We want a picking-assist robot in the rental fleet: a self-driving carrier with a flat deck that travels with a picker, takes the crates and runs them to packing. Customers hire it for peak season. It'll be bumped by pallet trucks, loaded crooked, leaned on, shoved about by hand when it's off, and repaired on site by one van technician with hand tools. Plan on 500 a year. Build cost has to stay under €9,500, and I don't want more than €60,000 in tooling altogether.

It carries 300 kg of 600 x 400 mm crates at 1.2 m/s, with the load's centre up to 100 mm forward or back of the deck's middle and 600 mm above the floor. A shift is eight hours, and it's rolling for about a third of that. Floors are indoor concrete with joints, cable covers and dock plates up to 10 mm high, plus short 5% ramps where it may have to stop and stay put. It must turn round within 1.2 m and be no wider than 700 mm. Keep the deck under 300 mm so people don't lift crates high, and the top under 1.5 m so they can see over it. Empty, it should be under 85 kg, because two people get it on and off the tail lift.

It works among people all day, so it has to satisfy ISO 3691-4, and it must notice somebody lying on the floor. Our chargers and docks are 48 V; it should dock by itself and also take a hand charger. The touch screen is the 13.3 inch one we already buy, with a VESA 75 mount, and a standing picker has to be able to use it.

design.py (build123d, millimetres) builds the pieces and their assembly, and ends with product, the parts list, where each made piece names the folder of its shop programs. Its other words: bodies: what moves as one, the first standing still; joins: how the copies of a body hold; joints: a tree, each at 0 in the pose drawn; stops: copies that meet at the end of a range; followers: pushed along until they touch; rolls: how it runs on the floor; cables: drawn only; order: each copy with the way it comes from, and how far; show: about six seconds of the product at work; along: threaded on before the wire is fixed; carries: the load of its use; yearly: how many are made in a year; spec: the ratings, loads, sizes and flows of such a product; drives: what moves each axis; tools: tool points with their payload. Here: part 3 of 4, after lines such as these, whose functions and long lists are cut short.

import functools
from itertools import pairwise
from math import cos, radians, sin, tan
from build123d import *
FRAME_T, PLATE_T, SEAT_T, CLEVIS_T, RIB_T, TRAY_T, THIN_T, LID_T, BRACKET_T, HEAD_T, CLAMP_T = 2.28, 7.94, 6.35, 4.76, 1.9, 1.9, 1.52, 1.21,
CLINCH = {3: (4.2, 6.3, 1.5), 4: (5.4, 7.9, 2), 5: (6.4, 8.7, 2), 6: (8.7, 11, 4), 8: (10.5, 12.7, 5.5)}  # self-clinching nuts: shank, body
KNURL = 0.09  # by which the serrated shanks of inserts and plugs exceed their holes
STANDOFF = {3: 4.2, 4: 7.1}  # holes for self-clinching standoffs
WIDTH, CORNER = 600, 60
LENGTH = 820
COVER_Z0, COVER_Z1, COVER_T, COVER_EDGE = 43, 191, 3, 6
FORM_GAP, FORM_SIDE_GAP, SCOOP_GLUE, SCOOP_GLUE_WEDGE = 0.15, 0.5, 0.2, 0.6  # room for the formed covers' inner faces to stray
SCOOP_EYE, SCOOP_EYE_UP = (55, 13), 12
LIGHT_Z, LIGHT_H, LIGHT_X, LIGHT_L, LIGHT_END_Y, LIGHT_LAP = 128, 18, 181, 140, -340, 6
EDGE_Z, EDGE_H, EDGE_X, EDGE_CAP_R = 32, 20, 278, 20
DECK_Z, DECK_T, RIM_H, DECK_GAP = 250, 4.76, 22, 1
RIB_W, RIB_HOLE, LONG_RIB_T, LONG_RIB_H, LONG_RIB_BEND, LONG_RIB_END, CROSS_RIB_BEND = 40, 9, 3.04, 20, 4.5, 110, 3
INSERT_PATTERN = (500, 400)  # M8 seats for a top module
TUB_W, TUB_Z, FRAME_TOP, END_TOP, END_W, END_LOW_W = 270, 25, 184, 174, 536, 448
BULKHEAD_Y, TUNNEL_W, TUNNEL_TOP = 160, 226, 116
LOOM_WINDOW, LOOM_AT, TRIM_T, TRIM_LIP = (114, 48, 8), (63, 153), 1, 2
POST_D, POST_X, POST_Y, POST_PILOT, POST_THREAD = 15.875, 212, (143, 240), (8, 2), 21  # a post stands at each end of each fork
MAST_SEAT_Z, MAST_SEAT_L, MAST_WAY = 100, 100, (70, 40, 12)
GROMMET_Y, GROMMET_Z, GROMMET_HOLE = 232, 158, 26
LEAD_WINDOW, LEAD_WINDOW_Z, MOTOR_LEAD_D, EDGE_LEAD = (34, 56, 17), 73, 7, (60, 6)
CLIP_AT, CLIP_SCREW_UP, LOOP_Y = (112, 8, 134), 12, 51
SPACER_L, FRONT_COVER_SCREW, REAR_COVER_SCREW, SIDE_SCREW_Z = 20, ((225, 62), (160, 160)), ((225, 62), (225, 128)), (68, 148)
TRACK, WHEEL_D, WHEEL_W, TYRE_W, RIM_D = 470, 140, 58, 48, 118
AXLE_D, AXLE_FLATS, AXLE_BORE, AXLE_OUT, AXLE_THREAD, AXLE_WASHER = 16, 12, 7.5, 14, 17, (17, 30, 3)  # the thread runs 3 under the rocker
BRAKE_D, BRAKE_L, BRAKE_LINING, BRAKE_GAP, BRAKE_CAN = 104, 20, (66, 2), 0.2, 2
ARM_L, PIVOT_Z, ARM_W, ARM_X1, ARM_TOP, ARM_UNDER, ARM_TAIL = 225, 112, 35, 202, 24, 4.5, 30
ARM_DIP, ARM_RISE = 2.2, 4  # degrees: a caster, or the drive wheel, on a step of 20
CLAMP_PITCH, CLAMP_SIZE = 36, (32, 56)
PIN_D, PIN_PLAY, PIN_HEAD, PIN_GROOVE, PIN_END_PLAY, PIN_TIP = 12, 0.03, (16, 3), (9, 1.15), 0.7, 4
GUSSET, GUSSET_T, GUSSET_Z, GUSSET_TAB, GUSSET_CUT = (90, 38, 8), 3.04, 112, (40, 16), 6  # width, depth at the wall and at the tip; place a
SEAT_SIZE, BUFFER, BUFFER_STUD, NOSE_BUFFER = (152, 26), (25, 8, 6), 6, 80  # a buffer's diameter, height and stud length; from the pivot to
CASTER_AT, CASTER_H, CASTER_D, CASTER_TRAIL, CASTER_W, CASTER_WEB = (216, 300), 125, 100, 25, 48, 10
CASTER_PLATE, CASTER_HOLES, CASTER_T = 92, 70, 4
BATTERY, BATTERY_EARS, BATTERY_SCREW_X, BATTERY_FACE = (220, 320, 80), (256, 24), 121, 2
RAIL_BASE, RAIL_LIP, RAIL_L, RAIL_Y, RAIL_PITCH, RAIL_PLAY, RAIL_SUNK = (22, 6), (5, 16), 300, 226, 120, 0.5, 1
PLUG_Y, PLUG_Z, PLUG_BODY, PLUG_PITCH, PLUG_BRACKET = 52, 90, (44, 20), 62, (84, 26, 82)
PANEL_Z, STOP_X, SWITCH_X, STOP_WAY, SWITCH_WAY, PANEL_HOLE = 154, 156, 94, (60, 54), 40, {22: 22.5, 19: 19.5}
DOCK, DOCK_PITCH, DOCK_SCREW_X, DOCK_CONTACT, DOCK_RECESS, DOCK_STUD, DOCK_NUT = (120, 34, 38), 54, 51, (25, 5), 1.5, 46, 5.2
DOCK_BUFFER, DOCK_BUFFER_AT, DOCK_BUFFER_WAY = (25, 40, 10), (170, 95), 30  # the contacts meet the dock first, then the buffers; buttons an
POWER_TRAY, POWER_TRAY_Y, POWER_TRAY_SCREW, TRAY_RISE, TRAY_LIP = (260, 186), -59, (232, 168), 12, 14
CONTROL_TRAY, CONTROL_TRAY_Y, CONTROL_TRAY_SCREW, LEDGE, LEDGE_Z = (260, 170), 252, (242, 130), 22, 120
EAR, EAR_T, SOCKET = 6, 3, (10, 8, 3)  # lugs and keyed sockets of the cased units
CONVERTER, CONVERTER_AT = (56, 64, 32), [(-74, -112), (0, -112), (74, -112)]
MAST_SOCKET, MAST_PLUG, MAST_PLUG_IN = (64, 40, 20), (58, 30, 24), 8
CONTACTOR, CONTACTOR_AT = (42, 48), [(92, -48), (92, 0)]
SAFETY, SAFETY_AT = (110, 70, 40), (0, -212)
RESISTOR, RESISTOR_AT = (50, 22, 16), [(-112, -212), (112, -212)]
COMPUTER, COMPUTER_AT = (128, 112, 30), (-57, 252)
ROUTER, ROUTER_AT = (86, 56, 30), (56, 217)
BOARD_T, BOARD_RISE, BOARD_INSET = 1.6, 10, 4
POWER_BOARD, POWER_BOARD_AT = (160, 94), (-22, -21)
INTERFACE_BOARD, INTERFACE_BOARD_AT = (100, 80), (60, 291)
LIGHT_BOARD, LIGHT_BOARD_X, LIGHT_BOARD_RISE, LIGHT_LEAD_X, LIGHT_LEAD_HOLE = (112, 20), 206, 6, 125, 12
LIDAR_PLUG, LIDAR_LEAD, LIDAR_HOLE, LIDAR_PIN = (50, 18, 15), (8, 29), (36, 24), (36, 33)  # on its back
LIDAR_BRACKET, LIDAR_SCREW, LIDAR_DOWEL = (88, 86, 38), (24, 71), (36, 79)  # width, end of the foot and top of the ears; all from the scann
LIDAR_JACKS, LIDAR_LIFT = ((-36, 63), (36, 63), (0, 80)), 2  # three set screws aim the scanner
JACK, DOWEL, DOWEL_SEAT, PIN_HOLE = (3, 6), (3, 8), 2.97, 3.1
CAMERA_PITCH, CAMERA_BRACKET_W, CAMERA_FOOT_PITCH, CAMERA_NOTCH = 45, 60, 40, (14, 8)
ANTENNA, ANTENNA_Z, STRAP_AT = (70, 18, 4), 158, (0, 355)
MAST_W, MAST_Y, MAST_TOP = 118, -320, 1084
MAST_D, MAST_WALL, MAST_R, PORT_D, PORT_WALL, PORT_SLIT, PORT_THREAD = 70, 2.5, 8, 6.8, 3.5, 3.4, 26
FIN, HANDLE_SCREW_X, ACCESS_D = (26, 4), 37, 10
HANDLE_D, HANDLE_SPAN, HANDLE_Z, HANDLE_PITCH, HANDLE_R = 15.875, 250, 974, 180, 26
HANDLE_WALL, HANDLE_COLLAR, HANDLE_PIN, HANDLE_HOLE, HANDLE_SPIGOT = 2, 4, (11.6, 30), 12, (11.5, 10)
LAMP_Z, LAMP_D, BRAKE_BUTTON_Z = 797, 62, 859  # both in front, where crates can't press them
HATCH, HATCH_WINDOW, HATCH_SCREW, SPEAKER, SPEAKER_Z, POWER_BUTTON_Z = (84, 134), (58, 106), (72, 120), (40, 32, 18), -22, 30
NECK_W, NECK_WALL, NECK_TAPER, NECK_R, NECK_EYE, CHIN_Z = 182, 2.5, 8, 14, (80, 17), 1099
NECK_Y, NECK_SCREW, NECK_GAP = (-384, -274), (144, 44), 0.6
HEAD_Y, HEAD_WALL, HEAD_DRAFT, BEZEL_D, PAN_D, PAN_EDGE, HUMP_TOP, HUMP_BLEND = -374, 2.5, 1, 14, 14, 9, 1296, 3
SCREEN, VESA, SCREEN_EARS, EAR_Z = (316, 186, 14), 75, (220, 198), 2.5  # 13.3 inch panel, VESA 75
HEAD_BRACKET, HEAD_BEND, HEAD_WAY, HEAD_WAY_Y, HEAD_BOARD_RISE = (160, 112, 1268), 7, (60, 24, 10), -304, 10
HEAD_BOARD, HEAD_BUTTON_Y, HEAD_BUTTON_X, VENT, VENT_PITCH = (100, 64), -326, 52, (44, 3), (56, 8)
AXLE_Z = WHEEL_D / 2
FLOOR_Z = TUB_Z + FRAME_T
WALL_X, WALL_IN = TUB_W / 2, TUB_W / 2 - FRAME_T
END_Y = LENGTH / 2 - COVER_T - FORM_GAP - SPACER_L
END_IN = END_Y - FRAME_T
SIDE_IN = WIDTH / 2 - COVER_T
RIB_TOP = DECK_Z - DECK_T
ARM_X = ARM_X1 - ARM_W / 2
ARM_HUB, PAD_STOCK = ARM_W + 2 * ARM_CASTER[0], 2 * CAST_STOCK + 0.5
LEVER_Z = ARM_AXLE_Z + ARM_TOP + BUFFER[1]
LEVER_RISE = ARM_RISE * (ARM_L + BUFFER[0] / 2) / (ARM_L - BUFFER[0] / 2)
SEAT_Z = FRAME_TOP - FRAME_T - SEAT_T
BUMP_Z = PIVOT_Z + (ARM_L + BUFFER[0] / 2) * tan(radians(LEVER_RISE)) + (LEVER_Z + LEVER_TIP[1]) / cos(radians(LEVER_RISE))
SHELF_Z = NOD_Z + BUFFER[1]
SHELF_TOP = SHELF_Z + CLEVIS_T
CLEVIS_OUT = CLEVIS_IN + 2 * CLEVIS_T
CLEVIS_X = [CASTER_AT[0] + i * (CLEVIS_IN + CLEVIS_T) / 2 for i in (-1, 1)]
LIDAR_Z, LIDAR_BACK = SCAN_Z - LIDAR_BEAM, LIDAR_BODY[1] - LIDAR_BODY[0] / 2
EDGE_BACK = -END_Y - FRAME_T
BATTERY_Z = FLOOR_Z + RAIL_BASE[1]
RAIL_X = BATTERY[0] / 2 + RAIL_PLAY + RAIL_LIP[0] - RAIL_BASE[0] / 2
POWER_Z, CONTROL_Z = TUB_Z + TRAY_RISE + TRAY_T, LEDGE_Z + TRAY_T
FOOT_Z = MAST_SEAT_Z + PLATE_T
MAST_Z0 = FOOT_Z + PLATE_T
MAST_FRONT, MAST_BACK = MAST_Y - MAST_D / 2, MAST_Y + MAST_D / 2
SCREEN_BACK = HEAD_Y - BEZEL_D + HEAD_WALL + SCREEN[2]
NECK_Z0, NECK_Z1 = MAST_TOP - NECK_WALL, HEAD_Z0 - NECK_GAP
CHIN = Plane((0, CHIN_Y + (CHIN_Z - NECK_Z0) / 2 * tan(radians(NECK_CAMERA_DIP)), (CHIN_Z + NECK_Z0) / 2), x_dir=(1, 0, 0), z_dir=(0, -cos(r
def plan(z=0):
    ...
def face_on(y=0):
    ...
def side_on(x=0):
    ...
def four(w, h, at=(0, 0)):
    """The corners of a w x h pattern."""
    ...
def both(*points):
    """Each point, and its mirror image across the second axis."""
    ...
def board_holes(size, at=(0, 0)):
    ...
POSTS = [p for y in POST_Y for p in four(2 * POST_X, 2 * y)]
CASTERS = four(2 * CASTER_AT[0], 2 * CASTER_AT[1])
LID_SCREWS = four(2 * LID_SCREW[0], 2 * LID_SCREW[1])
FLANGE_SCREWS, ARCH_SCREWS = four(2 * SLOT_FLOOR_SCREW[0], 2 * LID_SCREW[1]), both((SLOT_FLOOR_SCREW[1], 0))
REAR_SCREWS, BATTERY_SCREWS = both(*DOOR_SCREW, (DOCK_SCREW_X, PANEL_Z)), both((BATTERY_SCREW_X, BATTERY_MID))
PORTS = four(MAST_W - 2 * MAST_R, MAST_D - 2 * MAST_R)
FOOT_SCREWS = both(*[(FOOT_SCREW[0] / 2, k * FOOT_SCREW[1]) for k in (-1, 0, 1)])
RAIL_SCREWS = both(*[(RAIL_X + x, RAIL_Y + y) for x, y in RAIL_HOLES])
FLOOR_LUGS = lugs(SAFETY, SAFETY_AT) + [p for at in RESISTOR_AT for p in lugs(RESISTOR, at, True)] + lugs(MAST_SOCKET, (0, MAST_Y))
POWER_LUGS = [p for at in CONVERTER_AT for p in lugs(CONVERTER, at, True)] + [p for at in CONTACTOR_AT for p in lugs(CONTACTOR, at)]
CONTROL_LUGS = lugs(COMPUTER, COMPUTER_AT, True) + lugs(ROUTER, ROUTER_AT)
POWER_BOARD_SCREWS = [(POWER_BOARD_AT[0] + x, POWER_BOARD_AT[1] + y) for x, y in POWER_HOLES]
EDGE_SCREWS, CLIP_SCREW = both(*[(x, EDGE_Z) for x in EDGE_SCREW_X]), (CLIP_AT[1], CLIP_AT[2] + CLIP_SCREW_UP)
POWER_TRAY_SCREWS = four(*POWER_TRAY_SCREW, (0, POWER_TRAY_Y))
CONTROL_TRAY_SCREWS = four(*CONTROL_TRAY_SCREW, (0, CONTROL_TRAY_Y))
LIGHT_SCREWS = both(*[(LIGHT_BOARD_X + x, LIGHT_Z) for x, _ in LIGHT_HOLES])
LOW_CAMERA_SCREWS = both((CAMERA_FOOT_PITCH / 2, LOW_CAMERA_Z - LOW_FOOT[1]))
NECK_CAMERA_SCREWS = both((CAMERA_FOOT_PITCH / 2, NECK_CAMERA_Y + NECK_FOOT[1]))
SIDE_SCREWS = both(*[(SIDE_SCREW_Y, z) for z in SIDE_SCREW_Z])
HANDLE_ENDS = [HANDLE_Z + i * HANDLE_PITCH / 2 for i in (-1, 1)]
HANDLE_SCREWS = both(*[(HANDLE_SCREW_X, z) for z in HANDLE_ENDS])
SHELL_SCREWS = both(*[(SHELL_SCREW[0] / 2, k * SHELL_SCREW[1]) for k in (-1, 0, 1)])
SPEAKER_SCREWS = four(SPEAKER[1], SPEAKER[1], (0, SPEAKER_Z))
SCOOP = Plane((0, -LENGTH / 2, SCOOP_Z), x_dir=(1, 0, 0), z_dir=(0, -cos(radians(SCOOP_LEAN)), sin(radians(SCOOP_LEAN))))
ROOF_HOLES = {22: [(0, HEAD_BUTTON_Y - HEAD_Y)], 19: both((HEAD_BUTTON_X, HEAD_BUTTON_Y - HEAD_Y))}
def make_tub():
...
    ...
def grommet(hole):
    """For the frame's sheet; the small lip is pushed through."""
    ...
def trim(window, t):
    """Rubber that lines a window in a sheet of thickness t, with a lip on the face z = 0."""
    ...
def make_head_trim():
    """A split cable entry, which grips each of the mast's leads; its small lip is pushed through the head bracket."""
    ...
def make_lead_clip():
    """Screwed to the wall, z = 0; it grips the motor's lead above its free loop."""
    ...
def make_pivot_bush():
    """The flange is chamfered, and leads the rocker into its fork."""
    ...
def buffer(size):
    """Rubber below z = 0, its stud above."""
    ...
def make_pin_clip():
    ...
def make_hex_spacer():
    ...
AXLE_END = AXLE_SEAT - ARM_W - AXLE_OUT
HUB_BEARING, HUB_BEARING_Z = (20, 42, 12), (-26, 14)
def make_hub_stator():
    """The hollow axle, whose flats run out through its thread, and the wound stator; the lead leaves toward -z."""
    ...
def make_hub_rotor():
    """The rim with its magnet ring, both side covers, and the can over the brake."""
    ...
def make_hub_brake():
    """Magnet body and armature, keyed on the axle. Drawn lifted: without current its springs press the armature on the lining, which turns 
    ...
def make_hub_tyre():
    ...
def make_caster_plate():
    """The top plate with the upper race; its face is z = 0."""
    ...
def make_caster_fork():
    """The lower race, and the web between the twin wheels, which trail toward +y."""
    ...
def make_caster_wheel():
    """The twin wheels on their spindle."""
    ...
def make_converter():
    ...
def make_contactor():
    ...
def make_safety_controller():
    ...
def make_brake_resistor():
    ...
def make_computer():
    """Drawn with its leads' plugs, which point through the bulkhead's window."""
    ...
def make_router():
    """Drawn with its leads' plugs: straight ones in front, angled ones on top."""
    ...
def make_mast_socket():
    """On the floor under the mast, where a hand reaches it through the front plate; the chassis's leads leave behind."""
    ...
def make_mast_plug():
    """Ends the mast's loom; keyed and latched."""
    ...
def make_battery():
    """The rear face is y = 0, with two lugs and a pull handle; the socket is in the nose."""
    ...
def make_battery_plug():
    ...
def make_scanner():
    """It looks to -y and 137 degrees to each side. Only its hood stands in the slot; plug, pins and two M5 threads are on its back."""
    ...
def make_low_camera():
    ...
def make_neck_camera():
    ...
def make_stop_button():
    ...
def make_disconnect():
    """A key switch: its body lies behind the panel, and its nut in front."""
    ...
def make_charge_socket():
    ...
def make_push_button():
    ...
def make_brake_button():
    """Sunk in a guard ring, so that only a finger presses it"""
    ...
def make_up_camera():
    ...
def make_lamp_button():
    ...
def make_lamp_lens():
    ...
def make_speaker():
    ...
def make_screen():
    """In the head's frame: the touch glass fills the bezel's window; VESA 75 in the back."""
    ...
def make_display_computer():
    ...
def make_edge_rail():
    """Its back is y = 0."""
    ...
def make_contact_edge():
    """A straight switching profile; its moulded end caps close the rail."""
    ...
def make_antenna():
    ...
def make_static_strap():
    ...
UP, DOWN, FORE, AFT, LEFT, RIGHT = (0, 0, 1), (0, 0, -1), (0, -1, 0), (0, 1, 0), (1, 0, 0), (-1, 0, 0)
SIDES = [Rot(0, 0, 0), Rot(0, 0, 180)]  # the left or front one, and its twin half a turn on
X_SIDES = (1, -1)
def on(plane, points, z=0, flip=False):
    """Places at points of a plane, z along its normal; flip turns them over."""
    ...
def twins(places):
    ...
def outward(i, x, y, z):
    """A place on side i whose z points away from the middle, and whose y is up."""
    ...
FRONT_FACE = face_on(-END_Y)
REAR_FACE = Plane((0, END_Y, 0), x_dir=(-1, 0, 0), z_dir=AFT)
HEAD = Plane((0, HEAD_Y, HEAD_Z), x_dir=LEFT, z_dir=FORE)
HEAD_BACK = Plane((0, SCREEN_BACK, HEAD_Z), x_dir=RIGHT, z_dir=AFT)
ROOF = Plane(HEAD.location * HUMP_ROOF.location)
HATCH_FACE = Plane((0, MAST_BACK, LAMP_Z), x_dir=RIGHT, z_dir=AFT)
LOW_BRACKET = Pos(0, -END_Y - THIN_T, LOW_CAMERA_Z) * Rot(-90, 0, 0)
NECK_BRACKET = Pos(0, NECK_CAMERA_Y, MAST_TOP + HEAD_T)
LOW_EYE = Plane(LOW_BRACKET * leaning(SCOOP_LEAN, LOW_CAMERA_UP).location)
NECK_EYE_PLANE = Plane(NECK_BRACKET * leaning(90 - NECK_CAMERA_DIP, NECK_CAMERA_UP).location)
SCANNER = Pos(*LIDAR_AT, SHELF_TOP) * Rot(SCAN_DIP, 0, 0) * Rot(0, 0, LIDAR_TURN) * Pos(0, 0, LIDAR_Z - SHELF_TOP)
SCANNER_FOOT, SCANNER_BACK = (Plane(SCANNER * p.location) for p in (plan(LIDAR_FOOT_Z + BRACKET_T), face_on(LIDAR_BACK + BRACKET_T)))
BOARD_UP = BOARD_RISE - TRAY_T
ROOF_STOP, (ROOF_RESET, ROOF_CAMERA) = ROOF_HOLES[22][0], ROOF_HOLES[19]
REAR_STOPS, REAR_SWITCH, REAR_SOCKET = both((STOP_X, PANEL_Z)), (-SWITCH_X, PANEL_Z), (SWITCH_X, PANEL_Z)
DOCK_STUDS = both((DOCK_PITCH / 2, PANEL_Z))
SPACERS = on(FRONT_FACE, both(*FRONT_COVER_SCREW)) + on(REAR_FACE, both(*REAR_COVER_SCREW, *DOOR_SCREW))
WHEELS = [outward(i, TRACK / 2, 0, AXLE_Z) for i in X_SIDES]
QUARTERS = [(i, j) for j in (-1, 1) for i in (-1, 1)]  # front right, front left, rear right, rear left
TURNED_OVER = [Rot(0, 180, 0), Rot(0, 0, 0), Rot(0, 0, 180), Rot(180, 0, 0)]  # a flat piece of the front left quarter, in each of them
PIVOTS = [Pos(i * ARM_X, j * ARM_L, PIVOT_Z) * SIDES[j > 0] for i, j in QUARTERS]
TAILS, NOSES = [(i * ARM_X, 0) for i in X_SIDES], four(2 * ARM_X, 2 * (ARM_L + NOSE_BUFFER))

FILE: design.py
CLIPS = [Plane((i * WALL_IN, *CLIP_AT[1:]), x_dir=UP, z_dir=(-i, 0, 0)).location for i in X_SIDES]
HANDLE_PINS = twins([outward(1, MAST_W / 2, 0, z) * Rot(0, 0, 90) for z in HANDLE_ENDS])

FRAME_NUTS = {  # self-clinching M4, by the piece that they are pressed into
    "Tub-1": on(plan(TUB_Z), RAIL_SCREWS + FLOOR_LUGS, flip=True) + on(plan(FLOOR_Z), [STRAP_AT]) + on(plan(FRAME_TOP - FRAME_T), LID_SCREWS + FLANGE_SCREWS, flip=True)
    + [outward(i, WALL_X, *CLIP_SCREW) for i in X_SIDES],
    "Front plate-1": on(FRONT_FACE, both(*FRONT_COVER_SCREW), -FRAME_T, True),
    "Rear plate-1": on(REAR_FACE, both(*REAR_COVER_SCREW) + REAR_SCREWS, -FRAME_T, True),
    **{f"Wheel arch-{k}": [turn * p for p in on(side_on(SIDE_IN - FRAME_T), SIDE_SCREWS, flip=True) + on(plan(FRAME_TOP - FRAME_T), ARCH_SCREWS[1:], flip=True)] for k, turn in enumerate(SIDES, 1)},
    **{f"Tray ledge-{k}": on(plan(LEDGE_Z - FRAME_T), [p for p in CONTROL_TRAY_SCREWS if p[0] * i > 0], flip=True) for k, i in enumerate(X_SIDES, 1)},
    "Plug bracket-1": on(face_on(PLUG_Y - FRAME_T), both((PLUG_PITCH / 2, PLUG_Z))),
}

AT = {
    "Tub": [Pos()],
    "Bulkhead": twins([Pos(0, FRAME_T / 2 - BULKHEAD_Y, 0)]),
    "Front plate": [Pos(0, -END_Y, 0)],
    "Rear plate": [SIDES[1] * Pos(0, -END_Y, 0)],
    "Wheel arch": SIDES,
    "Buffer seat": twins([Pos(WALL_X, 0, SEAT_Z)]),
    "Clevis": [Pos(i * x, j * ARM_L, PIVOT_Z) * SIDES[j > 0] for i, j in QUARTERS for x in CLEVIS_X],
    "Gusset": [Pos(0, 0, GUSSET_Z) * turn * Pos(WALL_X, -END_IN) for turn in TURNED_OVER],
    "Post bracket": [Pos(0, 0, SHELF_Z + CLEVIS_T / 2) * turn for turn in TURNED_OVER],
    "Short post": on(plan(FRAME_TOP), POSTS[:4]),
    "Long post": on(plan(SHELF_TOP), POSTS[4:]),
    "Mast seat": [Pos(0, MAST_Y, MAST_SEAT_Z)],
    "Tray ledge": [Pos(0, CONTROL_TRAY_Y, LEDGE_Z) * turn * Pos(WALL_IN, 0, 0) for turn in SIDES],
    "Plug bracket": [Pos(0, PLUG_Y, FLOOR_Z)],
    "Edge carrier": [Pos()],
    "Edge rail": [Pos(0, EDGE_BACK, EDGE_Z)],
    "Contact edge": [Pos(0, EDGE_BACK, EDGE_Z)],
    "Edge screw": on(FRONT_FACE, EDGE_SCREWS, -FRAME_T, True),
    "Frame nut": [place for places in FRAME_NUTS.values() for place in places],
    "Battery nut": on(REAR_FACE, BATTERY_SCREWS, -FRAME_T, True),
    "Dock buffer nut": on(REAR_FACE, both(DOCK_BUFFER_AT), -FRAME_T, True),
    "Camera foot nut": on(FRONT_FACE, LOW_CAMERA_SCREWS, -FRAME_T, True),
    "Hatch nut": on(HATCH_FACE, four(*HATCH_SCREW), -MAST_WALL, True),
    "Loom trim": twins(on(face_on(-BULKHEAD_Y), both(LOOM_AT))),
    "Slot trim": [outward(i, WALL_X, 0, LEAD_WINDOW_Z) for i in X_SIDES],
    "Foot trim": on(plan(FOOT_Z), [(0, MAST_Y)], flip=True),
    "Head trim": on(plan(MAST_TOP + HEAD_T), [(0, HEAD_WAY_Y)]),
    "Lead clip": CLIPS,
    "Clip screw": [clip * Pos(CLIP_SCREW_UP, 0, EAR_T) for clip in CLIPS],
    "Lead bush": on(FRONT_FACE, [(EDGE_LEAD[0], EDGE_Z)], -FRAME_T, True),
    "Tray standoff": on(plan(TUB_Z), POWER_TRAY_SCREWS),
    "Light standoff": on(FRONT_FACE, LIGHT_SCREWS, -FRAME_T),
    "Grommet": twins(on(side_on(WALL_X - FRAME_T / 2), both((GROMMET_Y, GROMMET_Z)))),
    "Small grommet": on(FRONT_FACE, both((LIGHT_LEAD_X, LIGHT_Z)), -FRAME_T / 2),
    "Static strap": [Pos(*STRAP_AT, TUB_Z)],
    "Strap screw": on(plan(TUB_Z - 2), [STRAP_AT], flip=True),
    "Caster plate": on(plan(CASTER_H), CASTERS),
    "Caster fork": on(plan(CASTER_H), CASTERS),
    "Caster wheel": [Pos(x, y + CASTER_TRAIL, CASTER_D / 2) * Rot(0, 90, 0) for x, y in CASTERS],
    "Caster screw": on(plan(CASTER_H - CASTER_T), [p for at in CASTERS for p in four(CASTER_HOLES, CASTER_HOLES, at)], flip=True),
    "Right caster lever": [PIVOTS[0]],
    "Caster lever": [PIVOTS[1]],
    "Right swing arm": [PIVOTS[2]],
    "Swing arm": [PIVOTS[3]],
    "Pivot bush": [Pos(i * CASTER_AT[0], 0, 0) * outward(end, ARM_HUB / 2, j * ARM_L, PIVOT_Z) for i, j in QUARTERS for end in X_SIDES],
    "Pivot pin": [outward(i, CASTER_AT[0] + CLEVIS_OUT / 2, j * ARM_L, PIVOT_Z) for i, j in QUARTERS],
    "Pin clip": [outward(i, CASTER_AT[0] - CLEVIS_OUT / 2 - PIN_END_PLAY - PIN_GROOVE[1] + 0.025, j * ARM_L, PIVOT_Z) * Rot(0, 0, 90) for i, j in QUARTERS],
    "Hub stator": WHEELS,
    "Hub rotor": WHEELS,
    "Hub tyre": WHEELS,
    "Hub bearing": [wheel * Pos(0, 0, z) for wheel in WHEELS for z in HUB_BEARING_Z],
    "Hub driver": WHEELS,
    "Hub brake": WHEELS,
    "Brake lining": [wheel * Pos(0, 0, WHEEL_W / 2) for wheel in WHEELS],
    "Axle washer": [outward(i, ARM_X1 - ARM_W, 0, AXLE_Z) * Rot(180, 0, 0) for i in X_SIDES],
    "Axle nut": [outward(i, ARM_X1 - ARM_W - AXLE_WASHER[2], 0, AXLE_Z) * Rot(180, 0, 0) for i in X_SIDES],
    "Axle clamp": [Pos(i * ARM_X, 0, AXLE_Z - AXLE_FLATS / 2) for i in X_SIDES],
    "Clamp screw": on(plan(AXLE_Z - AXLE_FLATS / 2 - CLAMP_T), [(i * ARM_X, j * CLAMP_PITCH / 2) for i in X_SIDES for j in (-1, 1)], flip=True),
    "Buffer post": on(plan(SEAT_Z), TAILS, flip=True),
    "Buffer": on(plan(BUMP_Z + BUFFER[1]), TAILS) + on(plan(SHELF_Z), NOSES) + on(plan(PIVOT_Z + LEVER_Z), TAILS),
    "Battery rail": [Pos(0, RAIL_Y, FLOOR_Z) * turn * Pos(RAIL_X, 0, 0) for turn in SIDES],
    "Rail screw": on(plan(BATTERY_Z - RAIL_SUNK), RAIL_SCREWS),
    "Battery plug": on(Plane((0, PLUG_Y, 0), x_dir=RIGHT, z_dir=AFT), [(0, PLUG_Z)]),
    "Plug screw": on(Plane((0, PLUG_Y, 0), x_dir=RIGHT, z_dir=AFT), both((PLUG_PITCH / 2, PLUG_Z)), 4),
    "Battery": [Pos(0, END_Y, BATTERY_Z)],
    "Battery screw": on(REAR_FACE, BATTERY_SCREWS, BATTERY_FACE),
    "Safety controller": on(plan(FLOOR_Z), [SAFETY_AT]),
    "Brake resistor": [p * Rot(0, 0, 90) for p in on(plan(FLOOR_Z), RESISTOR_AT)],
    "Mast socket": on(plan(FLOOR_Z), [(0, MAST_Y)]),
    "Mast plug": on(plan(FLOOR_Z + MAST_SOCKET[2] - MAST_PLUG_IN), [(0, MAST_Y)]),
    "Floor screw": on(plan(FLOOR_Z + EAR_T), FLOOR_LUGS),
    "Power tray": [Pos(0, 0, POWER_Z - TRAY_T)],
    "Control tray": [Pos(0, 0, LEDGE_Z)],
    "Tray screw": on(plan(POWER_Z), POWER_TRAY_SCREWS) + on(plan(CONTROL_Z), CONTROL_TRAY_SCREWS),
    "Tray nut": on(plan(POWER_Z - TRAY_T), POWER_LUGS, flip=True) + on(plan(LEDGE_Z), CONTROL_LUGS, flip=True),
    "Unit screw": on(plan(POWER_Z + EAR_T), POWER_LUGS) + on(plan(CONTROL_Z + EAR_T), CONTROL_LUGS),
    "Board standoff": on(plan(POWER_Z - TRAY_T), POWER_BOARD_SCREWS) + on(plan(LEDGE_Z), board_holes(INTERFACE_BOARD, INTERFACE_BOARD_AT)),
    "Board screw": on(plan(POWER_Z + BOARD_UP + BOARD_T), POWER_BOARD_SCREWS) + on(plan(CONTROL_Z + BOARD_UP + BOARD_T), board_holes(INTERFACE_BOARD, INTERFACE_BOARD_AT)),
    **{f"Converter {volts} V": [Pos(*at, POWER_Z) * Rot(0, 0, 90)] for volts, at in zip((5, 12, 24), CONVERTER_AT)},
    "Contactor": on(plan(POWER_Z), CONTACTOR_AT),
    "Power board": on(plan(POWER_Z + BOARD_UP), [POWER_BOARD_AT]),
    "Computer": [Pos(*COMPUTER_AT, CONTROL_Z) * Rot(0, 0, 90)],
    "Router": on(plan(CONTROL_Z), [ROUTER_AT]),
    "Interface board": on(plan(CONTROL_Z + BOARD_UP), [INTERFACE_BOARD_AT]),
    "Stop button": on(REAR_FACE, REAR_STOPS) + on(ROOF, [ROOF_STOP]),
    "Disconnect": on(REAR_FACE, [REAR_SWITCH]),
    "Charge socket": on(REAR_FACE, [REAR_SOCKET]),
    "Panel nut": on(REAR_FACE, [*REAR_STOPS, REAR_SOCKET], -FRAME_T, True) + on(REAR_FACE, [REAR_SWITCH]) + on(ROOF, [ROOF_STOP], -HEAD_WALL, True) + on(face_on(MAST_FRONT), [(0, LAMP_Z), (0, BRAKE_BUTTON_Z)], -MAST_WALL, True),
    "Dock block": on(REAR_FACE, [(0, PANEL_Z)]),
    "Dock contact": on(REAR_FACE, DOCK_STUDS, DOCK[2] - DOCK_RECESS),
    "Dock nut": on(REAR_FACE, DOCK_STUDS, flip=True),
    "Dock locknut": on(REAR_FACE, DOCK_STUDS, -DOCK_NUT, True),
    "Dock screw": on(REAR_FACE, both((DOCK_SCREW_X, PANEL_Z)), DOCK[2] - 5),
    "Dock buffer": on(REAR_FACE, both(DOCK_BUFFER_AT), flip=True),
    "Lidar bracket": twins([SCANNER]),
    "Scanner": twins([SCANNER]),
    "Scanner screw": twins(on(SCANNER_BACK, both(LIDAR_HOLE), flip=True)),
    "Levelling screw": twins([p * Pos(0, 0, SHELF_TOP + JACK[1] - p.position.Z) for p in on(SCANNER_FOOT, LIDAR_JACKS)]),

    "Bracket dowel": twins(on(SCANNER_FOOT, both(LIDAR_DOWEL), -DOWEL[1])),
    "Bracket screw": twins([Pos(p.position) for p in on(SCANNER_FOOT, both(LIDAR_SCREW))]),
    "Low camera bracket": [LOW_BRACKET],
    "Neck camera bracket": [NECK_BRACKET],
    "Low camera": [LOW_EYE.location],
    "Neck camera": [NECK_EYE_PLANE.location],
    "Camera screw": [p for eye in (LOW_EYE, NECK_EYE_PLANE) for p in on(eye, both((CAMERA_PITCH / 2, 0)), -THIN_T, True)],
    "Camera foot screw": on(FRONT_FACE, LOW_CAMERA_SCREWS, THIN_T) + on(plan(MAST_TOP + HEAD_T + THIN_T), NECK_CAMERA_SCREWS),
    "Light board": [FRONT_FACE.location * Pos(i * LIGHT_BOARD_X, LIGHT_Z, LIGHT_BOARD_RISE - FRAME_T) * turn for i, turn in zip(X_SIDES, SIDES)],
    "Light screw": on(FRONT_FACE, LIGHT_SCREWS, LIGHT_BOARD_RISE - FRAME_T + BOARD_T),
    "Hex spacer": SPACERS,
    "Front cover": [Pos()],
    "Rear cover": [SIDES[1]],
    "Side cover": twins([Pos(WIDTH / 2, 0, 0)]),
    "Battery door": [SIDES[1] * Pos(0, FORM_GAP - LENGTH / 2, 0)],
    "Cover screw": [p * Pos(0, 0, SPACER_L + COVER_T + FORM_GAP * (k < 8)) for k, p in enumerate(SPACERS)] + twins(on(side_on(WIDTH / 2), SIDE_SCREWS)),
    "Light diffuser": [Pos(0, 0, LIGHT_Z) * Rot(0, turn, 0) for turn in (0, 180)],
    "Scoop window": [SCOOP.location * Pos(0, SCOOP_EYE_UP + 1, -COVER_T - SCOOP_GLUE) * Rot(-SCOOP_GLUE_WEDGE, 0, 0)],  # bedded in glue, which is thinnest at its lower edge
    "Antenna": [outward(i, SIDE_IN, GROMMET_Y, ANTENNA_Z) * Rot(180, 0, 0) for i in X_SIDES],
    "Slot floor": twins([Pos(0, 0, FRAME_TOP)]),
    "Service lid": [Pos(0, 0, FRAME_TOP)],
    "Lid screw": on(plan(FRAME_TOP + LID_T), LID_SCREWS + FLANGE_SCREWS + ARCH_SCREWS),
    "Deck plate": [Pos(0, 0, DECK_Z)],
    "Deck rim": twins([Pos(0, 0, DECK_Z)]),
    "Long rib": twins([Pos(POST_X, 0, RIB_TOP)]),
    "Cross rib": twins([Pos(0, -POST_Y[0], RIB_TOP) * Rot(0, 0, 90)]),
    "Rim tie": twins([Pos((POST_X + RIB_W / 2 + WIDTH / 2 - RIB_T) / 2, 0, RIB_TOP) * Rot(0, 0, 90)]),
    "Mast filler": [Pos(0, RIB_T - LENGTH / 2, DECK_Z)],
    "Deck insert": on(plan(RIB_TOP), four(*INSERT_PATTERN), flip=True),
    "Deck screw": on(plan(DECK_Z), POSTS),
    "Mast": [Pos(0, MAST_Y, MAST_Z0)],
    "Mast foot": [Pos(0, MAST_Y, FOOT_Z)],
    "Port screw": on(plan(FOOT_Z), [(x, MAST_Y + y) for x, y in PORTS], flip=True),
    "Foot screw": on(plan(MAST_Z0), [(x, MAST_Y + y) for x, y in FOOT_SCREWS]),
    "Handle": [Pos(0, MAST_Y, HANDLE_Z) * turn * Pos(MAST_W / 2, 0, 0) for turn in SIDES],
    "Handle end": [Pos(0, MAST_Y, 0) * p for p in HANDLE_PINS],
    "Handle screw": on(face_on(MAST_Y + HANDLE_PIN[0] / 2 + FIN[1]), HANDLE_SCREWS, flip=True),
    "Hole plug": on(face_on(MAST_BACK), HANDLE_SCREWS, flip=True),
    "Lamp button": on(face_on(MAST_FRONT), [(0, LAMP_Z)]),
    "Lamp lens": on(face_on(MAST_FRONT), [(0, LAMP_Z)]),
    "Mast hatch": [HATCH_FACE.location],
    "Hatch screw": on(HATCH_FACE, four(*HATCH_SCREW), THIN_T),
    "Speaker": on(HATCH_FACE, [(0, SPEAKER_Z)]),
    "Speaker screw": on(HATCH_FACE, SPEAKER_SCREWS, THIN_T),
    "Speaker nut": on(HATCH_FACE, SPEAKER_SCREWS, -3, True),
    "Brake button": on(face_on(MAST_FRONT), [(0, BRAKE_BUTTON_Z)]),
    "Power button": on(HATCH_FACE, [(0, POWER_BUTTON_Z)], THIN_T),
    "Reset button": on(ROOF, [ROOF_RESET]),
    "Up camera": on(ROOF, [ROOF_CAMERA]),
    "Button nut": on(HATCH_FACE, [(0, POWER_BUTTON_Z)], flip=True) + on(ROOF, ROOF_HOLES[19], -HEAD_WALL, True),
    "Head bracket": [Pos()],
    "Head screw": on(plan(MAST_TOP + HEAD_T), [(x, MAST_Y + y) for x, y in PORTS]),
    "Neck": [Pos()],
    "Neck window": on(CHIN, [(0, 1)], -NECK_WALL),
    "Neck screw": on(plan(NECK_Z0), four(*NECK_SCREW, (0, MAST_Y)), flip=True),
    "Head standoff": on(HEAD_BACK, board_holes(HEAD_BOARD)),
    "Display computer": on(HEAD_BACK, [(0, 0)], HEAD_BOARD_RISE),
    "Computer screw": on(HEAD_BACK, board_holes(HEAD_BOARD), HEAD_BOARD_RISE + BOARD_T),
    "Screen": [HEAD.location],
    "Screen screw": on(HEAD_BACK, four(VESA, VESA), HEAD_T),
    "Bezel": [HEAD.location],
    "Bezel screw": on(HEAD, four(*SCREEN_EARS), EAR_Z - 1.5, True),
    "Head shell": [HEAD.location],
    "Shell screw": on(HEAD, SHELL_SCREWS, -2, True),
}

# Machine screws and plain nuts on casters, rockers, scanners, mast, handles and deck go in with medium threadlocker.
# The axle clamps' screws draw across a gap, and are tightened to 15 N m only; the axle nuts to 20 N m.
# The scanner brackets' screws draw against the levelling screws, and are tightened to 0.6 N m only.
SCREWS = {
    "Strap screw": ("ISO7380", 4, 8), "Caster screw": ("ISO4762", 8, 16), "Clamp screw": ("ISO4762", 8, 30), "Rail screw": ("ISO10642", 4, 10), "Plug screw": ("ISO4762", 4, 10),
    "Battery screw": ("ISO4762", 5, 8), "Floor screw": ("ISO4762", 4, 8), "Tray screw": ("ISO4762", 4, 8), "Unit screw": ("ISO4762", 4, 8), "Board screw": ("ISO7380", 3, 6),
    "Dock screw": ("ISO4762", 4, 40), "Scanner screw": ("ISO4762", 5, 10), "Bracket screw": ("ISO4762", 4, 10), "Camera screw": ("ISO7380", 3, 6), "Camera foot screw": ("ISO7380", 3, 6),
    "Light screw": ("ISO7380", 3, 6), "Cover screw": ("ISO7380", 4, 8), "Lid screw": ("ISO7380", 4, 6), "Deck screw": ("ISO10642", 6, 20), "Port screw": ("ISO10642", 8, 30),
    "Foot screw": ("ISO4762", 8, 16), "Handle screw": ("ISO4762", 5, 16), "Hatch screw": ("ISO7380", 4, 8), "Speaker screw": ("ISO7380", 3, 10), "Head screw": ("ISO7380", 8, 25),
    "Neck screw": ("ISO7380", 3, 8), "Computer screw": ("ISO7380", 3, 6), "Screen screw": ("ISO7380", 4, 10), "Bezel screw": ("TAPPING", 2.9, 9.5), "Shell screw": ("TAPPING", 2.9, 9.5),
    "Edge screw": ("ISO7380", 4, 10), "Clip screw": ("ISO4762", 4, 8),
}


def copies(name, piece):
    return [place * piece for place in AT[name]]


if __name__ == "__main__":
    assembly = Compound(children=[
        AT["Tub"][0] * make_tub(),  # Tub-1
        *copies("Bulkhead", make_bulkhead()),  # Bulkhead
        AT["Front plate"][0] * make_front_plate(),  # Front plate-1
        AT["Rear plate"][0] * make_rear_plate(),  # Rear plate-1
        *copies("Wheel arch", make_wheel_arch()),  # Wheel arch
        *copies("Buffer seat", make_buffer_seat()),  # Buffer seat
        *copies("Clevis", make_clevis()),  # Clevis
        *copies("Gusset", make_gusset()),  # Gusset
        *copies("Post bracket", make_post_bracket()),  # Post bracket
        *copies("Short post", make_short_post()),  # Short post
        *copies("Long post", make_long_post()),  # Long post
        AT["Mast seat"][0] * make_mast_seat(),  # Mast seat-1
        *copies("Tray ledge", make_tray_ledge()),  # Tray ledge
        AT["Plug bracket"][0] * make_plug_bracket(),  # Plug bracket-1
        AT["Edge carrier"][0] * make_edge_carrier(),  # Edge carrier-1
        AT["Edge rail"][0] * make_edge_rail(),  # Edge rail-1
        AT["Contact edge"][0] * make_contact_edge(),  # Contact edge-1
        *copies("Edge screw", screw(*SCREWS["Edge screw"])),  # Edge screw
        *copies("Frame nut", clinch_nut(4)),  # Frame nut
        *copies("Battery nut", clinch_nut(5)),  # Battery nut
        *copies("Dock buffer nut", clinch_nut(6)),  # Dock buffer nut
        *copies("Camera foot nut", clinch_nut(3)),  # Camera foot nut
        *copies("Hatch nut", clinch_nut(4)),  # Hatch nut
        *copies("Loom trim", trim(LOOM_WINDOW, FRAME_T)),  # Loom trim
        *copies("Slot trim", trim(LEAD_WINDOW, FRAME_T)),  # Slot trim
        AT["Foot trim"][0] * trim(MAST_WAY, PLATE_T),  # Foot trim-1
        AT["Head trim"][0] * make_head_trim(),  # Head trim-1
        *copies("Lead clip", make_lead_clip()),  # Lead clip
        *copies("Clip screw", screw(*SCREWS["Clip screw"])),  # Clip screw
        AT["Lead bush"][0] * ring(EDGE_LEAD[1] - 2, (EDGE_LEAD[1] + KNURL, -4, 0), (EDGE_LEAD[1] + 2, 0, 1)),  # Lead bush-1
        *copies("Tray standoff", ring(4, (STANDOFF[4], 0, TRAY_RISE))),  # Tray standoff
        *copies("Light standoff", ring(3, (STANDOFF[3], 0, LIGHT_BOARD_RISE))),  # Light standoff
        *copies("Grommet", grommet(GROMMET_HOLE)),  # Grommet
        *copies("Small grommet", grommet(LIGHT_LEAD_HOLE)),  # Small grommet
        AT["Static strap"][0] * make_static_strap(),  # Static strap-1
        AT["Strap screw"][0] * screw(*SCREWS["Strap screw"]),  # Strap screw-1
        *copies("Caster plate", make_caster_plate()),  # Caster plate
        *copies("Caster fork", make_caster_fork()),  # Caster fork
        *copies("Caster wheel", make_caster_wheel()),  # Caster wheel
        *copies("Caster screw", screw(*SCREWS["Caster screw"])),  # Caster screw
        AT["Swing arm"][0] * make_swing_arm(),  # Swing arm-1
        AT["Right swing arm"][0] * make_right_swing_arm(),  # Right swing arm-1
        AT["Caster lever"][0] * make_caster_lever(),  # Caster lever-1
        AT["Right caster lever"][0] * make_right_caster_lever(),  # Right caster lever-1
        *copies("Pivot bush", make_pivot_bush()),  # Pivot bush
        *copies("Pivot pin", make_pivot_pin()),  # Pivot pin
        *copies("Pin clip", make_pin_clip()),  # Pin clip
        *copies("Hub stator", make_hub_stator()),  # Hub stator
        *copies("Hub rotor", make_hub_rotor()),  # Hub rotor
        *copies("Hub tyre", make_hub_tyre()),  # Hub tyre
        *copies("Hub bearing", ring(HUB_BEARING[0] + 0.02, (HUB_BEARING[1], 0, HUB_BEARING[2]))),  # Hub bearing
        *copies("Hub driver", ring(26, (58, 3, 4.6))),  # Hub driver
        *copies("Hub brake", make_hub_brake()),  # Hub brake
        *copies("Brake lining", ring(BRAKE_LINING[0], (BRAKE_D - 2, 0, BRAKE_LINING[1]))),  # Brake lining
        *copies("Axle washer", ring(AXLE_WASHER[0], (AXLE_WASHER[1], 0, AXLE_WASHER[2]))),  # Axle washer
        *copies("Axle nut", nut(16, 8)),  # Axle nut
        *copies("Axle clamp", make_axle_clamp()),  # Axle clamp
        *copies("Clamp screw", screw(*SCREWS["Clamp screw"])),  # Clamp screw
        *copies("Buffer post", make_buffer_post()),  # Buffer post
        *copies("Buffer", buffer(BUFFER)),  # Buffer
        *copies("Battery rail", make_battery_rail()),  # Battery rail
        *copies("Rail screw", screw(*SCREWS["Rail screw"])),  # Rail screw
        AT["Battery plug"][0] * make_battery_plug(),  # Battery plug-1
        *copies("Plug screw", screw(*SCREWS["Plug screw"])),  # Plug screw
        AT["Battery"][0] * make_battery(),  # Battery-1
        *copies("Battery screw", screw(*SCREWS["Battery screw"])),  # Battery screw
        AT["Safety controller"][0] * make_safety_controller(),  # Safety controller-1
        *copies("Brake resistor", make_brake_resistor()),  # Brake resistor
        AT["Mast socket"][0] * make_mast_socket(),  # Mast socket-1
        AT["Mast plug"][0] * make_mast_plug(),  # Mast plug-1
        *copies("Floor screw", screw(*SCREWS["Floor screw"])),  # Floor screw
        AT["Power tray"][0] * make_power_tray(),  # Power tray-1
        AT["Control tray"][0] * make_control_tray(),  # Control tray-1
        *copies("Tray screw", screw(*SCREWS["Tray screw"])),  # Tray screw
        *copies("Tray nut", clinch_nut(4)),  # Tray nut
        *copies("Unit screw", screw(*SCREWS["Unit screw"])),  # Unit screw
        *copies("Board standoff", ring(3, (STANDOFF[3], 0, BOARD_RISE))),  # Board standoff
        *copies("Board screw", screw(*SCREWS["Board screw"])),  # Board screw
        AT["Converter 5 V"][0] * make_converter(),  # Converter 5 V-1
        AT["Converter 12 V"][0] * make_converter(),  # Converter 12 V-1
        AT["Converter 24 V"][0] * make_converter(),  # Converter 24 V-1
        *copies("Contactor", make_contactor()),  # Contactor
        AT["Power board"][0] * make_power_board(),  # Power board-1
        AT["Computer"][0] * make_computer(),  # Computer-1
        AT["Router"][0] * make_router(),  # Router-1
        AT["Interface board"][0] * make_interface_board(),  # Interface board-1
        *copies("Stop button", make_stop_button()),  # Stop button
        AT["Disconnect"][0] * make_disconnect(),  # Disconnect-1
        AT["Charge socket"][0] * make_charge_socket(),  # Charge socket-1
        *copies("Panel nut", nut(22, 4)),  # Panel nut
        AT["Dock block"][0] * make_dock_block(),  # Dock block-1
        *copies("Dock contact", make_dock_contact()),  # Dock contact
        *copies("Dock nut", nut(6, DOCK_NUT)),  # Dock nut
        *copies("Dock locknut", nut(6, 3)),  # Dock locknut
        *copies("Dock screw", screw(*SCREWS["Dock screw"])),  # Dock screw
        *copies("Dock buffer", buffer(DOCK_BUFFER)),  # Dock buffer
        *copies("Lidar bracket", make_lidar_bracket()),  # Lidar bracket
        *copies("Scanner", make_scanner()),  # Scanner
        *copies("Scanner screw", screw(*SCREWS["Scanner screw"])),  # Scanner screw
        *copies("Levelling screw", set_screw(*JACK)),  # Levelling screw
        *copies("Bracket dowel", ring(0, (DOWEL[0], 0, DOWEL[1]))),  # Bracket dowel
        *copies("Bracket screw", screw(*SCREWS["Bracket screw"])),  # Bracket screw
        AT["Low camera bracket"][0] * make_low_camera_bracket(),  # Low camera bracket-1
        AT["Neck camera bracket"][0] * make_neck_camera_bracket(),  # Neck camera bracket-1
        AT["Low camera"][0] * make_low_camera(),  # Low camera-1
        AT["Neck camera"][0] * make_neck_camera(),  # Neck camera-1
        *copies("Camera screw", screw(*SCREWS["Camera screw"])),  # Camera screw
        *copies("Camera foot screw", screw(*SCREWS["Camera foot screw"])),  # Camera foot screw
        *copies("Light board", make_light_board()),  # Light board
        *copies("Light screw", screw(*SCREWS["Light screw"])),  # Light screw
        *copies("Hex spacer", make_hex_spacer()),  # Hex spacer
        AT["Front cover"][0] * make_front_cover(),  # Front cover-1
        AT["Rear cover"][0] * make_rear_cover(),  # Rear cover-1
        *copies("Side cover", make_side_cover()),  # Side cover
        AT["Battery door"][0] * make_battery_door(),  # Battery door-1
        *copies("Cover screw", screw(*SCREWS["Cover screw"])),  # Cover screw
        *copies("Light diffuser", make_light_diffuser()),  # Light diffuser
        AT["Scoop window"][0] * make_scoop_window(),  # Scoop window-1
        *copies("Antenna", make_antenna()),  # Antenna
        *copies("Slot floor", make_slot_floor()),  # Slot floor
        AT["Service lid"][0] * make_service_lid(),  # Service lid-1
        *copies("Lid screw", screw(*SCREWS["Lid screw"])),  # Lid screw
        AT["Deck plate"][0] * make_deck_plate(),  # Deck plate-1
        *copies("Deck rim", make_deck_rim()),  # Deck rim
        *copies("Long rib", make_long_rib()),  # Long rib
        *copies("Cross rib", make_cross_rib()),  # Cross rib
        *copies("Rim tie", make_rim_tie()),  # Rim tie
        AT["Mast filler"][0] * make_mast_filler(),  # Mast filler-1
        *copies("Deck insert", clinch_nut(8, KNURL)),  # Deck insert
        *copies("Deck screw", screw(*SCREWS["Deck screw"])),  # Deck screw
        AT["Mast"][0] * make_mast(),  # Mast-1
        AT["Mast foot"][0] * make_mast_foot(),  # Mast foot-1
        *copies("Port screw", screw(*SCREWS["Port screw"])),  # Port screw
        *copies("Foot screw", screw(*SCREWS["Foot screw"])),  # Foot screw
        *copies("Handle", make_handle()),  # Handle
        *copies("Handle end", make_handle_end()),  # Handle end
        *copies("Handle screw", screw(*SCREWS["Handle screw"])),  # Handle screw
        *copies("Hole plug", ring(0, (ACCESS_D + KNURL, -5, 0), (ACCESS_D + 3, 0, 1.2))),  # Hole plug
        AT["Lamp button"][0] * make_lamp_button(),  # Lamp button-1
        AT["Lamp lens"][0] * make_lamp_lens(),  # Lamp lens-1
        AT["Mast hatch"][0] * make_mast_hatch(),  # Mast hatch-1
        *copies("Hatch screw", screw(*SCREWS["Hatch screw"])),  # Hatch screw
        AT["Speaker"][0] * make_speaker(),  # Speaker-1
        *copies("Speaker screw", screw(*SCREWS["Speaker screw"])),  # Speaker screw
        *copies("Speaker nut", nut(3, 2.4, 1.6)),  # Speaker nut
        AT["Brake button"][0] * make_brake_button(),  # Brake button-1
        AT["Power button"][0] * make_push_button(),  # Power button-1
        AT["Reset button"][0] * make_push_button(),  # Reset button-1
        AT["Up camera"][0] * make_up_camera(),  # Up camera-1
        *copies("Button nut", nut(19, 3)),  # Button nut
        AT["Head bracket"][0] * make_head_bracket(),  # Head bracket-1
        *copies("Head screw", screw(*SCREWS["Head screw"])),  # Head screw
        AT["Neck"][0] * make_neck(),  # Neck-1
        AT["Neck window"][0] * make_neck_window(),  # Neck window-1
        *copies("Neck screw", screw(*SCREWS["Neck screw"])),  # Neck screw
        *copies("Head standoff", ring(3, (STANDOFF[3], 0, HEAD_BOARD_RISE))),  # Head standoff
        AT["Display computer"][0] * make_display_computer(),  # Display computer-1
        *copies("Computer screw", screw(*SCREWS["Computer screw"])),  # Computer screw
        AT["Screen"][0] * make_screen(),  # Screen-1
        *copies("Screen screw", screw(*SCREWS["Screen screw"])),  # Screen screw
        AT["Bezel"][0] * make_bezel(),  # Bezel-1
        *copies("Bezel screw", screw(*SCREWS["Bezel screw"])),  # Bezel screw
        AT["Head shell"][0] * make_head_shell(),  # Head shell-1
        *copies("Shell screw", screw(*SCREWS["Shell screw"])),  # Shell screw
    ])


# ---------------------------------------------------------------- product
def of(name, *numbers):
    """The names of a piece's copies: all, or those given."""
    return [f"{name}-{k}" for k in numbers or range(1, len(AT[name]) + 1)]


def span(name, first, last):
    return of(name, *range(first, last + 1))


def made(material, finish, *names, **more):
    return {name: {"folder": name.lower().replace(" ", "_"), "material": material, "finish": finish, **more} for name in names}


def bought(what, finish, grams, material="steel", **more):
    return {"bought": what, "finish": finish, "grams": grams, "material": material, **more}


def thread(male, d, pitch, z0, z1, points=((0, 0),)):
    return [{"male": male, "d": d, "pitch": pitch, "from": [x, y, z0], "to": [x, y, z1]} for x, y in points]


def joined(how, names, *others):
    return [[a, b, how] for a in names for b in others]


def paired(how, names, others):
    return [[a, b, how] for a, b in zip(names, others)]


def put(names, way, travel=60):
    return {"put": names, "from": list(way), "travel": travel}


def moved(names, *path):
    return {"put": names, "path": [list(p) for p in path]}


def group(name, steps, way=None, travel=None, path=None):
    return [{"group": name, "steps": steps}, moved(["@" + name], *path) if path else put(["@" + name], way, travel)]


def clinched(host, later=()):
    """The steps that press a piece's nuts in, each from the side where its body lies, but for those that go in later."""
    sides = {}
    for name, place in zip(NUTS_OF[host], FRAME_NUTS[host]):
        if name not in later:
            sides.setdefault(tuple(round(v) for v in place.z_axis.direction), []).append(name)
    return [put(names, way, 10) for way, names in sides.items()]


def first(*names):
    return {"put": list(names)}


def back(way):
    return [-v for v in way]


FRAME_PAINT, BODY_PAINT, BODY_PLASTIC, BLACK = "#23262a paint", "#3a444b paint", "#3a444b plastic", "#17191b plastic"
MOTOR = "5.5 inch hub servo motor 48 V 186 W 8.5 N m, with encoder, CANopen driver and spring-applied brake 16 N m 24 V, IP65"
CASTER = "twin-wheel swivel caster 100 mm, 200 kg, sealed bearings"
EDGE = "safety contact edge 20 x 62 in its aluminium rail, overtravel 32, with end caps and 8k2 end resistor"
MAST_CONNECTOR = "latching connector, 24 poles, 50 V 5 A, with shielded Ethernet insert"
LAMP = "illuminated push button 60 mm, green LED 12 V 0.5 W"
M22, M19 = thread(True, 22, 1, 0, -12), thread(True, 19, 1, 0, -12)
PIECES = {
    **made("mild steel S235", FRAME_PAINT, "Tub", "Bulkhead", "Front plate", "Rear plate", "Buffer seat", "Short post", "Long post", "Buffer post", "Tray ledge", "Plug bracket", "Edge carrier"),
    **made("structural steel S355", FRAME_PAINT, "Wheel arch", "Mast seat", "Gusset", "Post bracket", "Clevis"),
    **made("mild steel S235", BODY_PAINT, "Deck rim", "Rim tie", "Mast filler"),
    **made("structural steel S355", BODY_PAINT, "Long rib", "Cross rib"),
    **made("mild steel S235", "#26292b paint", "Handle", "Handle end"),
    **made("aluminium A356", "aluminium", "Swing arm", "Right swing arm", "Caster lever", "Right caster lever"),
    **made("mild steel S235", "zinc steel", "Lidar bracket"),
    **made("structural steel S355", "zinc steel", "Axle clamp", "Mast foot", "Head bracket"),
    **made("alloy steel 42CrMo4", "steel", "Pivot pin"),
    **made("aluminium 6061-T6", "aluminium", "Deck plate"),
    **made("aluminium 5052-H32", "aluminium", "Power tray", "Control tray", "Low camera bracket", "Neck camera bracket"),
    **made("aluminium 5052-H32", "#141618 paint", "Slot floor", "Service lid"),
    **made("aluminium 5052-H32", BODY_PAINT, "Mast hatch"),
    **made("aluminium 6063-T6", BODY_PAINT, "Mast"),
    **made("ABS", BODY_PLASTIC, "Front cover", "Rear cover", "Side cover", "Battery door"),
    **made("PC-ABS", "#1f2426 plastic", "Bezel", "Head shell"),
    **made("PC-ABS", "#5d6e7e plastic", "Neck"),
    **made("acrylic", "#8fd0ff plastic", "Light diffuser"),
    **made("acrylic", "#08090b plastic", "Scoop window", "Neck window"),  # black, clear to infrared
    **made("acetal (POM)", BLACK, "Dock block"),
    **made("acetal (POM)", "white plastic", "Battery rail"),
    **made("brass C360", "nickel", "Dock contact"),
    **made("FR4", "green plastic", "Power board", "Interface board"),
    **made("FR4", "white plastic", "Light board"),
    **{name: {"bought": f"TAPPING {d}x{l}" if kind == "TAPPING" else f"{kind} M{d}x{l}"} for name, (kind, d, l) in SCREWS.items()},
    **{name: {"bought": what} for name, what in {
        "Tray standoff": f"STANDOFF M4x{TRAY_RISE}", "Light standoff": f"STANDOFF M3x{LIGHT_BOARD_RISE}", "Board standoff": f"STANDOFF M3x{BOARD_RISE}", "Head standoff": f"STANDOFF M3x{HEAD_BOARD_RISE}",
        "Frame nut": "CLINCH M4", "Battery nut": "CLINCH M5", "Camera foot nut": "CLINCH M3", "Hatch nut": "CLINCH M4", "Dock locknut": "ISO4035 M6",
        "Tray nut": "CLINCH M4", "Axle washer": "ISO7089 M16", "Pin clip": "DIN6799 9", "Axle nut": "ISO4035 M16x1.5", "Dock buffer nut": "CLINCH M6",
        "Dock nut": "ISO4032 M6", "Speaker nut": "ISO10511 M3", "Levelling screw": "ISO4026 M%dx%d" % JACK, "Bracket dowel": "ISO2338 %dx%d" % DOWEL}.items()},
    "Deck insert": bought("self-clinching nut M8", "zinc steel", 4, threads=thread(False, 8, 1.25, CLINCH[8][2], -0.9)),
    "Hex spacer": bought("hexagon spacer M4 x 20, male and female", "zinc steel", 6, threads=thread(True, 4, 0.7, 0, -6) + thread(False, 4, 0.7, SPACER_L, SPACER_L - 9)),
    "Panel nut": bought("panel nut M22 x 1", "nickel", 8, "brass", threads=thread(False, 22, 1, 0, 4)),
    "Button nut": bought("panel nut M19 x 1", "nickel", 4, "brass", threads=thread(False, 19, 1, 0, 3)),
    "Pivot bush": bought("flanged bronze bush 12 x 16 x 12, self-lubricating", "bronze", 11, "bronze"),
    "Buffer": bought("urethane rubber buffer 25 x 8, 90 Shore A, with M6 x 6 stud", "black rubber", 12, "rubber", threads=thread(True, 6, 1, 0, BUFFER[2])),
    "Dock buffer": bought("rubber buffer 25 x 40 with M6 x 10 stud", "black rubber", 30, "rubber", threads=thread(True, 6, 1, 0, DOCK_BUFFER[2])),
    "Grommet": bought("rubber grommet 26 / 20", "black rubber", 3, "rubber"),
    "Small grommet": bought("rubber grommet 12 / 6", "black rubber", 1, "rubber"),
    **{name: bought("self-adhesive rubber edge trim, cut to length", "black rubber", grams, "rubber EPDM") for name, grams in (("Loom trim", 2), ("Slot trim", 1.3), ("Foot trim", 2.5))},
    "Head trim": bought("split snap-in cable entry 60 x 24, with strain relief for six leads", "black rubber", 12, "rubber EPDM"),
    "Lead clip": bought("screw-mounted standoff clamp for a 7 mm cable", BLACK, 3, "PA6"),
    "Lead bush": bought("ribbed cable bush 6 / 4", BLACK, 0.1, "PA6"),
    "Hole plug": bought("ribbed hole plug 10 mm", BODY_PLASTIC, 0.5, "LDPE"),
    "Static strap": bought("conductive rubber earthing strap 20 x 2", "black rubber", 3, "rubber"),
    "Hub stator": bought(MOTOR, "steel", 1630, threads=thread(True, 16, 1.5, AXLE_END, AXLE_END + AXLE_THREAD)),
    "Hub rotor": bought(MOTOR, "aluminium", 1420, "aluminium"),
    "Hub tyre": bought(MOTOR, "#3b3b3b plastic", 290, "polyurethane"),
    "Hub bearing": bought(MOTOR, "steel", 70),
    "Hub driver": bought(MOTOR, "green plastic", 10, "FR4"),
    "Hub brake": bought(MOTOR, "blackened steel", 800),
    "Brake lining": bought(MOTOR, "#5a4632 plastic", 20, "phenolic"),
    "Caster plate": bought(CASTER, "zinc steel", 390),
    "Caster fork": bought(CASTER, "zinc steel", 460),
    "Caster wheel": bought(CASTER, "#4a4d50 plastic", 450, "polyurethane"),
    # The edge's hollow profile is drawn solid
    "Contact edge": bought(EDGE, "black rubber", 380, "rubber EPDM"),
    "Edge rail": bought(EDGE, "#17191b paint", 200, "aluminium", threads=[{"male": False, "d": 4, "pitch": 0.7, "from": [x, 0, 0], "to": [x, -7, 0]} for x, _ in EDGE_SCREWS]),
    "Battery": bought("lithium battery pack 48 V 20 Ah, 40 A, in a metal case, with fuse, protection board, thermistors and CAN", "#2b4f8f paint", 8000, "aluminium"),
    "Battery plug": bought("blind-mate battery connector 2 x 50 A with data pins, floating 1.5 mm", "#3f66c4 plastic", 70, "PC"),
    "Disconnect": bought("battery disconnect switch 60 V with 40 A circuit breaker, reset by its key", "#c0281e plastic", 160, "PA6", threads=thread(True, 22, 1, -FRAME_T, 12)),
    "Charge socket": bought("charge socket 60 V 15 A with pilot contacts and cap", BLACK, 40, "PA6", threads=M22),
    "Mast socket": bought(MAST_CONNECTOR, BLACK, 50, "PBT"),
    "Mast plug": bought(MAST_CONNECTOR, "#3f66c4 plastic", 40, "PBT"),
    "Contactor": bought("contactor 100 V 50 A, coil 24 V 2 W, with mirror contact", BLACK, 140, "PBT"),
    **{f"Converter {volts} V": bought(f"DC converter 48 V to {volts} V {amps} A, sealed", "aluminium", 220, "aluminium") for volts, amps in ((5, 5), (12, 10), (24, 3))},
    "Brake resistor": bought("braking resistor 10 ohm 50 W", "#c9a227 paint", 40, "aluminium"),
    "Safety controller": bought("safety controller 24 V 5 W, two channels, with speed monitor and 2 A outputs, PL d", "#e6c21a plastic", 280, "PC"),
    "Computer": bought("fanless navigation computer 12 V 25 W", "#2a2d31 paint", 620, "aluminium"),
    "Router": bought("dual-band router with four ports, 12 V 6 W", "#9aa0a6 paint", 160, "aluminium"),
    "Antenna": bought("self-adhesive dual-band antenna", BLACK, 8, "ABS"),
    "Scanner": bought("safety laser scanner 107 x 118 x 80, 905 nm, 275 degrees, protective field 3 m, response 70 ms, PL d, two OSSD outputs, Ethernet, 24 V 4 W", "#0c0d0f plastic", 670, "aluminium",
                      threads=[{"male": False, "d": 5, "pitch": 0.8, "from": [x, LIDAR_BACK, z], "to": [x, LIDAR_BACK - 9, z]} for x, z in both(LIDAR_HOLE)]),
    "Low camera": bought("depth camera 60 mm, USB 5 V 2 W", BLACK, 35, "aluminium", threads=thread(False, 3, 0.5, 0, 6, both((CAMERA_PITCH / 2, 0)))),
    "Neck camera": bought("depth camera 90 mm, USB 5 V 2 W", BLACK, 55, "aluminium", threads=thread(False, 3, 0.5, 0, 6, both((CAMERA_PITCH / 2, 0)))),
    "Up camera": bought("panel camera M19, wide angle, USB 5 V 1 W", BLACK, 25, "aluminium", threads=M19),
    "Stop button": bought("emergency stop button 22 mm, two opening contacts, 24 V 1 A", "#c0281e plastic", 45, "PA6", threads=M22),
    "Power button": bought("push button 19 mm, 24 V 1 A", "#2c56c9 plastic", 18, "stainless steel", threads=M19),
    "Reset button": bought("push button 19 mm, 24 V 1 A, yellow", "#e6c21a plastic", 18, "stainless steel", threads=M19),
    "Brake button": bought("push button 22 mm, 24 V 1 A, white, sunk 7 in a guard ring", "white plastic", 25, "PA6", threads=M22),

    "Lamp button": bought(LAMP, "#1d7a45 plastic", 30, "PC", threads=M22),
    "Lamp lens": bought(LAMP, "#6dffa8 plastic", 15, "PC"),
    "Speaker": bought("loudspeaker 40 mm 4 ohm 3 W", BLACK, 35),
    "Screen": bought("13.3 inch LCD with touch glass, eDP, 12 V 7 W", "#4d5b58 plastic", 850, "aluminium", threads=thread(False, 4, 0.7, HEAD_Y - SCREEN_BACK, HEAD_Y - SCREEN_BACK + 7, four(VESA, VESA))),
    "Display computer": bought("Android display computer 12 V 8 W", "#1d4f91 plastic", 90, "FR4"),
}
for name in ("Cover screw", "Hatch screw", "Lid screw", "Neck screw", "Shell screw", "Speaker screw"):
    PIECES[name]["finish"] = "blackened steel"

HANDS = {"left": 1, "right": 2}
CORNERS = {"front right": 1, "front left": 2, "rear right": 3, "rear left": 4}
ROCKERS = {1: "Right caster lever-1", 2: "Caster lever-1", 3: "Right swing arm-1", 4: "Swing arm-1"}  # by corner
BODIES, JOINTS, STOPS, FOLLOWERS, DRIVES = {"frame": []}, [], [], [], []


def on_rocker(c):
    return [ROCKERS[c], *of("Pivot bush", 2 * c - 1, 2 * c), f"Caster plate-{c}", *span("Caster screw", 4 * c - 3, 4 * c)]


# The rockers have no drive: the floor holds them level, and the weight on each front caster keeps its lever on the arm. They tilt only on a step, a ramp's foot or when the carrier is lifted.
for (hand, k), i in zip(HANDS.items(), X_SIDES):
    arm, lever, wheel, pair, front, rear = f"{hand} arm", f"{hand} lever", f"{hand} wheel", (2 * k - 1, 2 * k), CORNERS[f"front {hand}"], CORNERS[f"rear {hand}"]
    BODIES[arm] = [*on_rocker(rear), *[f"{name}-{k}" for name in ("Hub stator", "Hub driver", "Hub brake", "Axle washer", "Axle nut", "Axle clamp")], *of("Clamp screw", *pair)]
    BODIES[lever] = [*on_rocker(front), f"Buffer-{k + 6}"]
    BODIES[wheel] = [f"Hub rotor-{k}", f"Hub tyre-{k}", f"Brake lining-{k}", *of("Hub bearing", *pair)]
    JOINTS += [{"name": arm, "type": "hinge", "on": "frame", "moves": arm, "at": [i * CASTER_AT[0], ARM_L, PIVOT_Z], "axis": RIGHT, "range": [-ARM_DIP, ARM_RISE], "holds_by": "load"},
               {"name": lever, "type": "hinge", "on": "frame", "moves": lever, "at": [i * CASTER_AT[0], -ARM_L, PIVOT_Z], "axis": LEFT, "range": [-ARM_DIP, round(LEVER_RISE, 1)], "holds_by": "load"},
               {"name": wheel, "type": "hinge", "on": arm, "moves": wheel, "at": [i * TRACK / 2, 0, AXLE_Z], "axis": LEFT}]
    FOLLOWERS.append({"joint": lever, "between": [f"Buffer-{k + 6}", ROCKERS[rear]], "toward": -1})
    STOPS += [{"joint": arm, "at": ARM_RISE, "between": [ROCKERS[front], f"Buffer-{k}"]}, {"joint": arm, "at": -ARM_DIP, "between": [ROCKERS[rear], f"Buffer-{rear + 2}"]}]
    DRIVES.append({"joint": wheel, "by": [f"Hub stator-{k}", f"Hub rotor-{k}"], "rated": 8.5, "peak": 25.5, "speed": 1260, "brake": True})  # direct drive: 1.2 m/s is 982 degrees a second
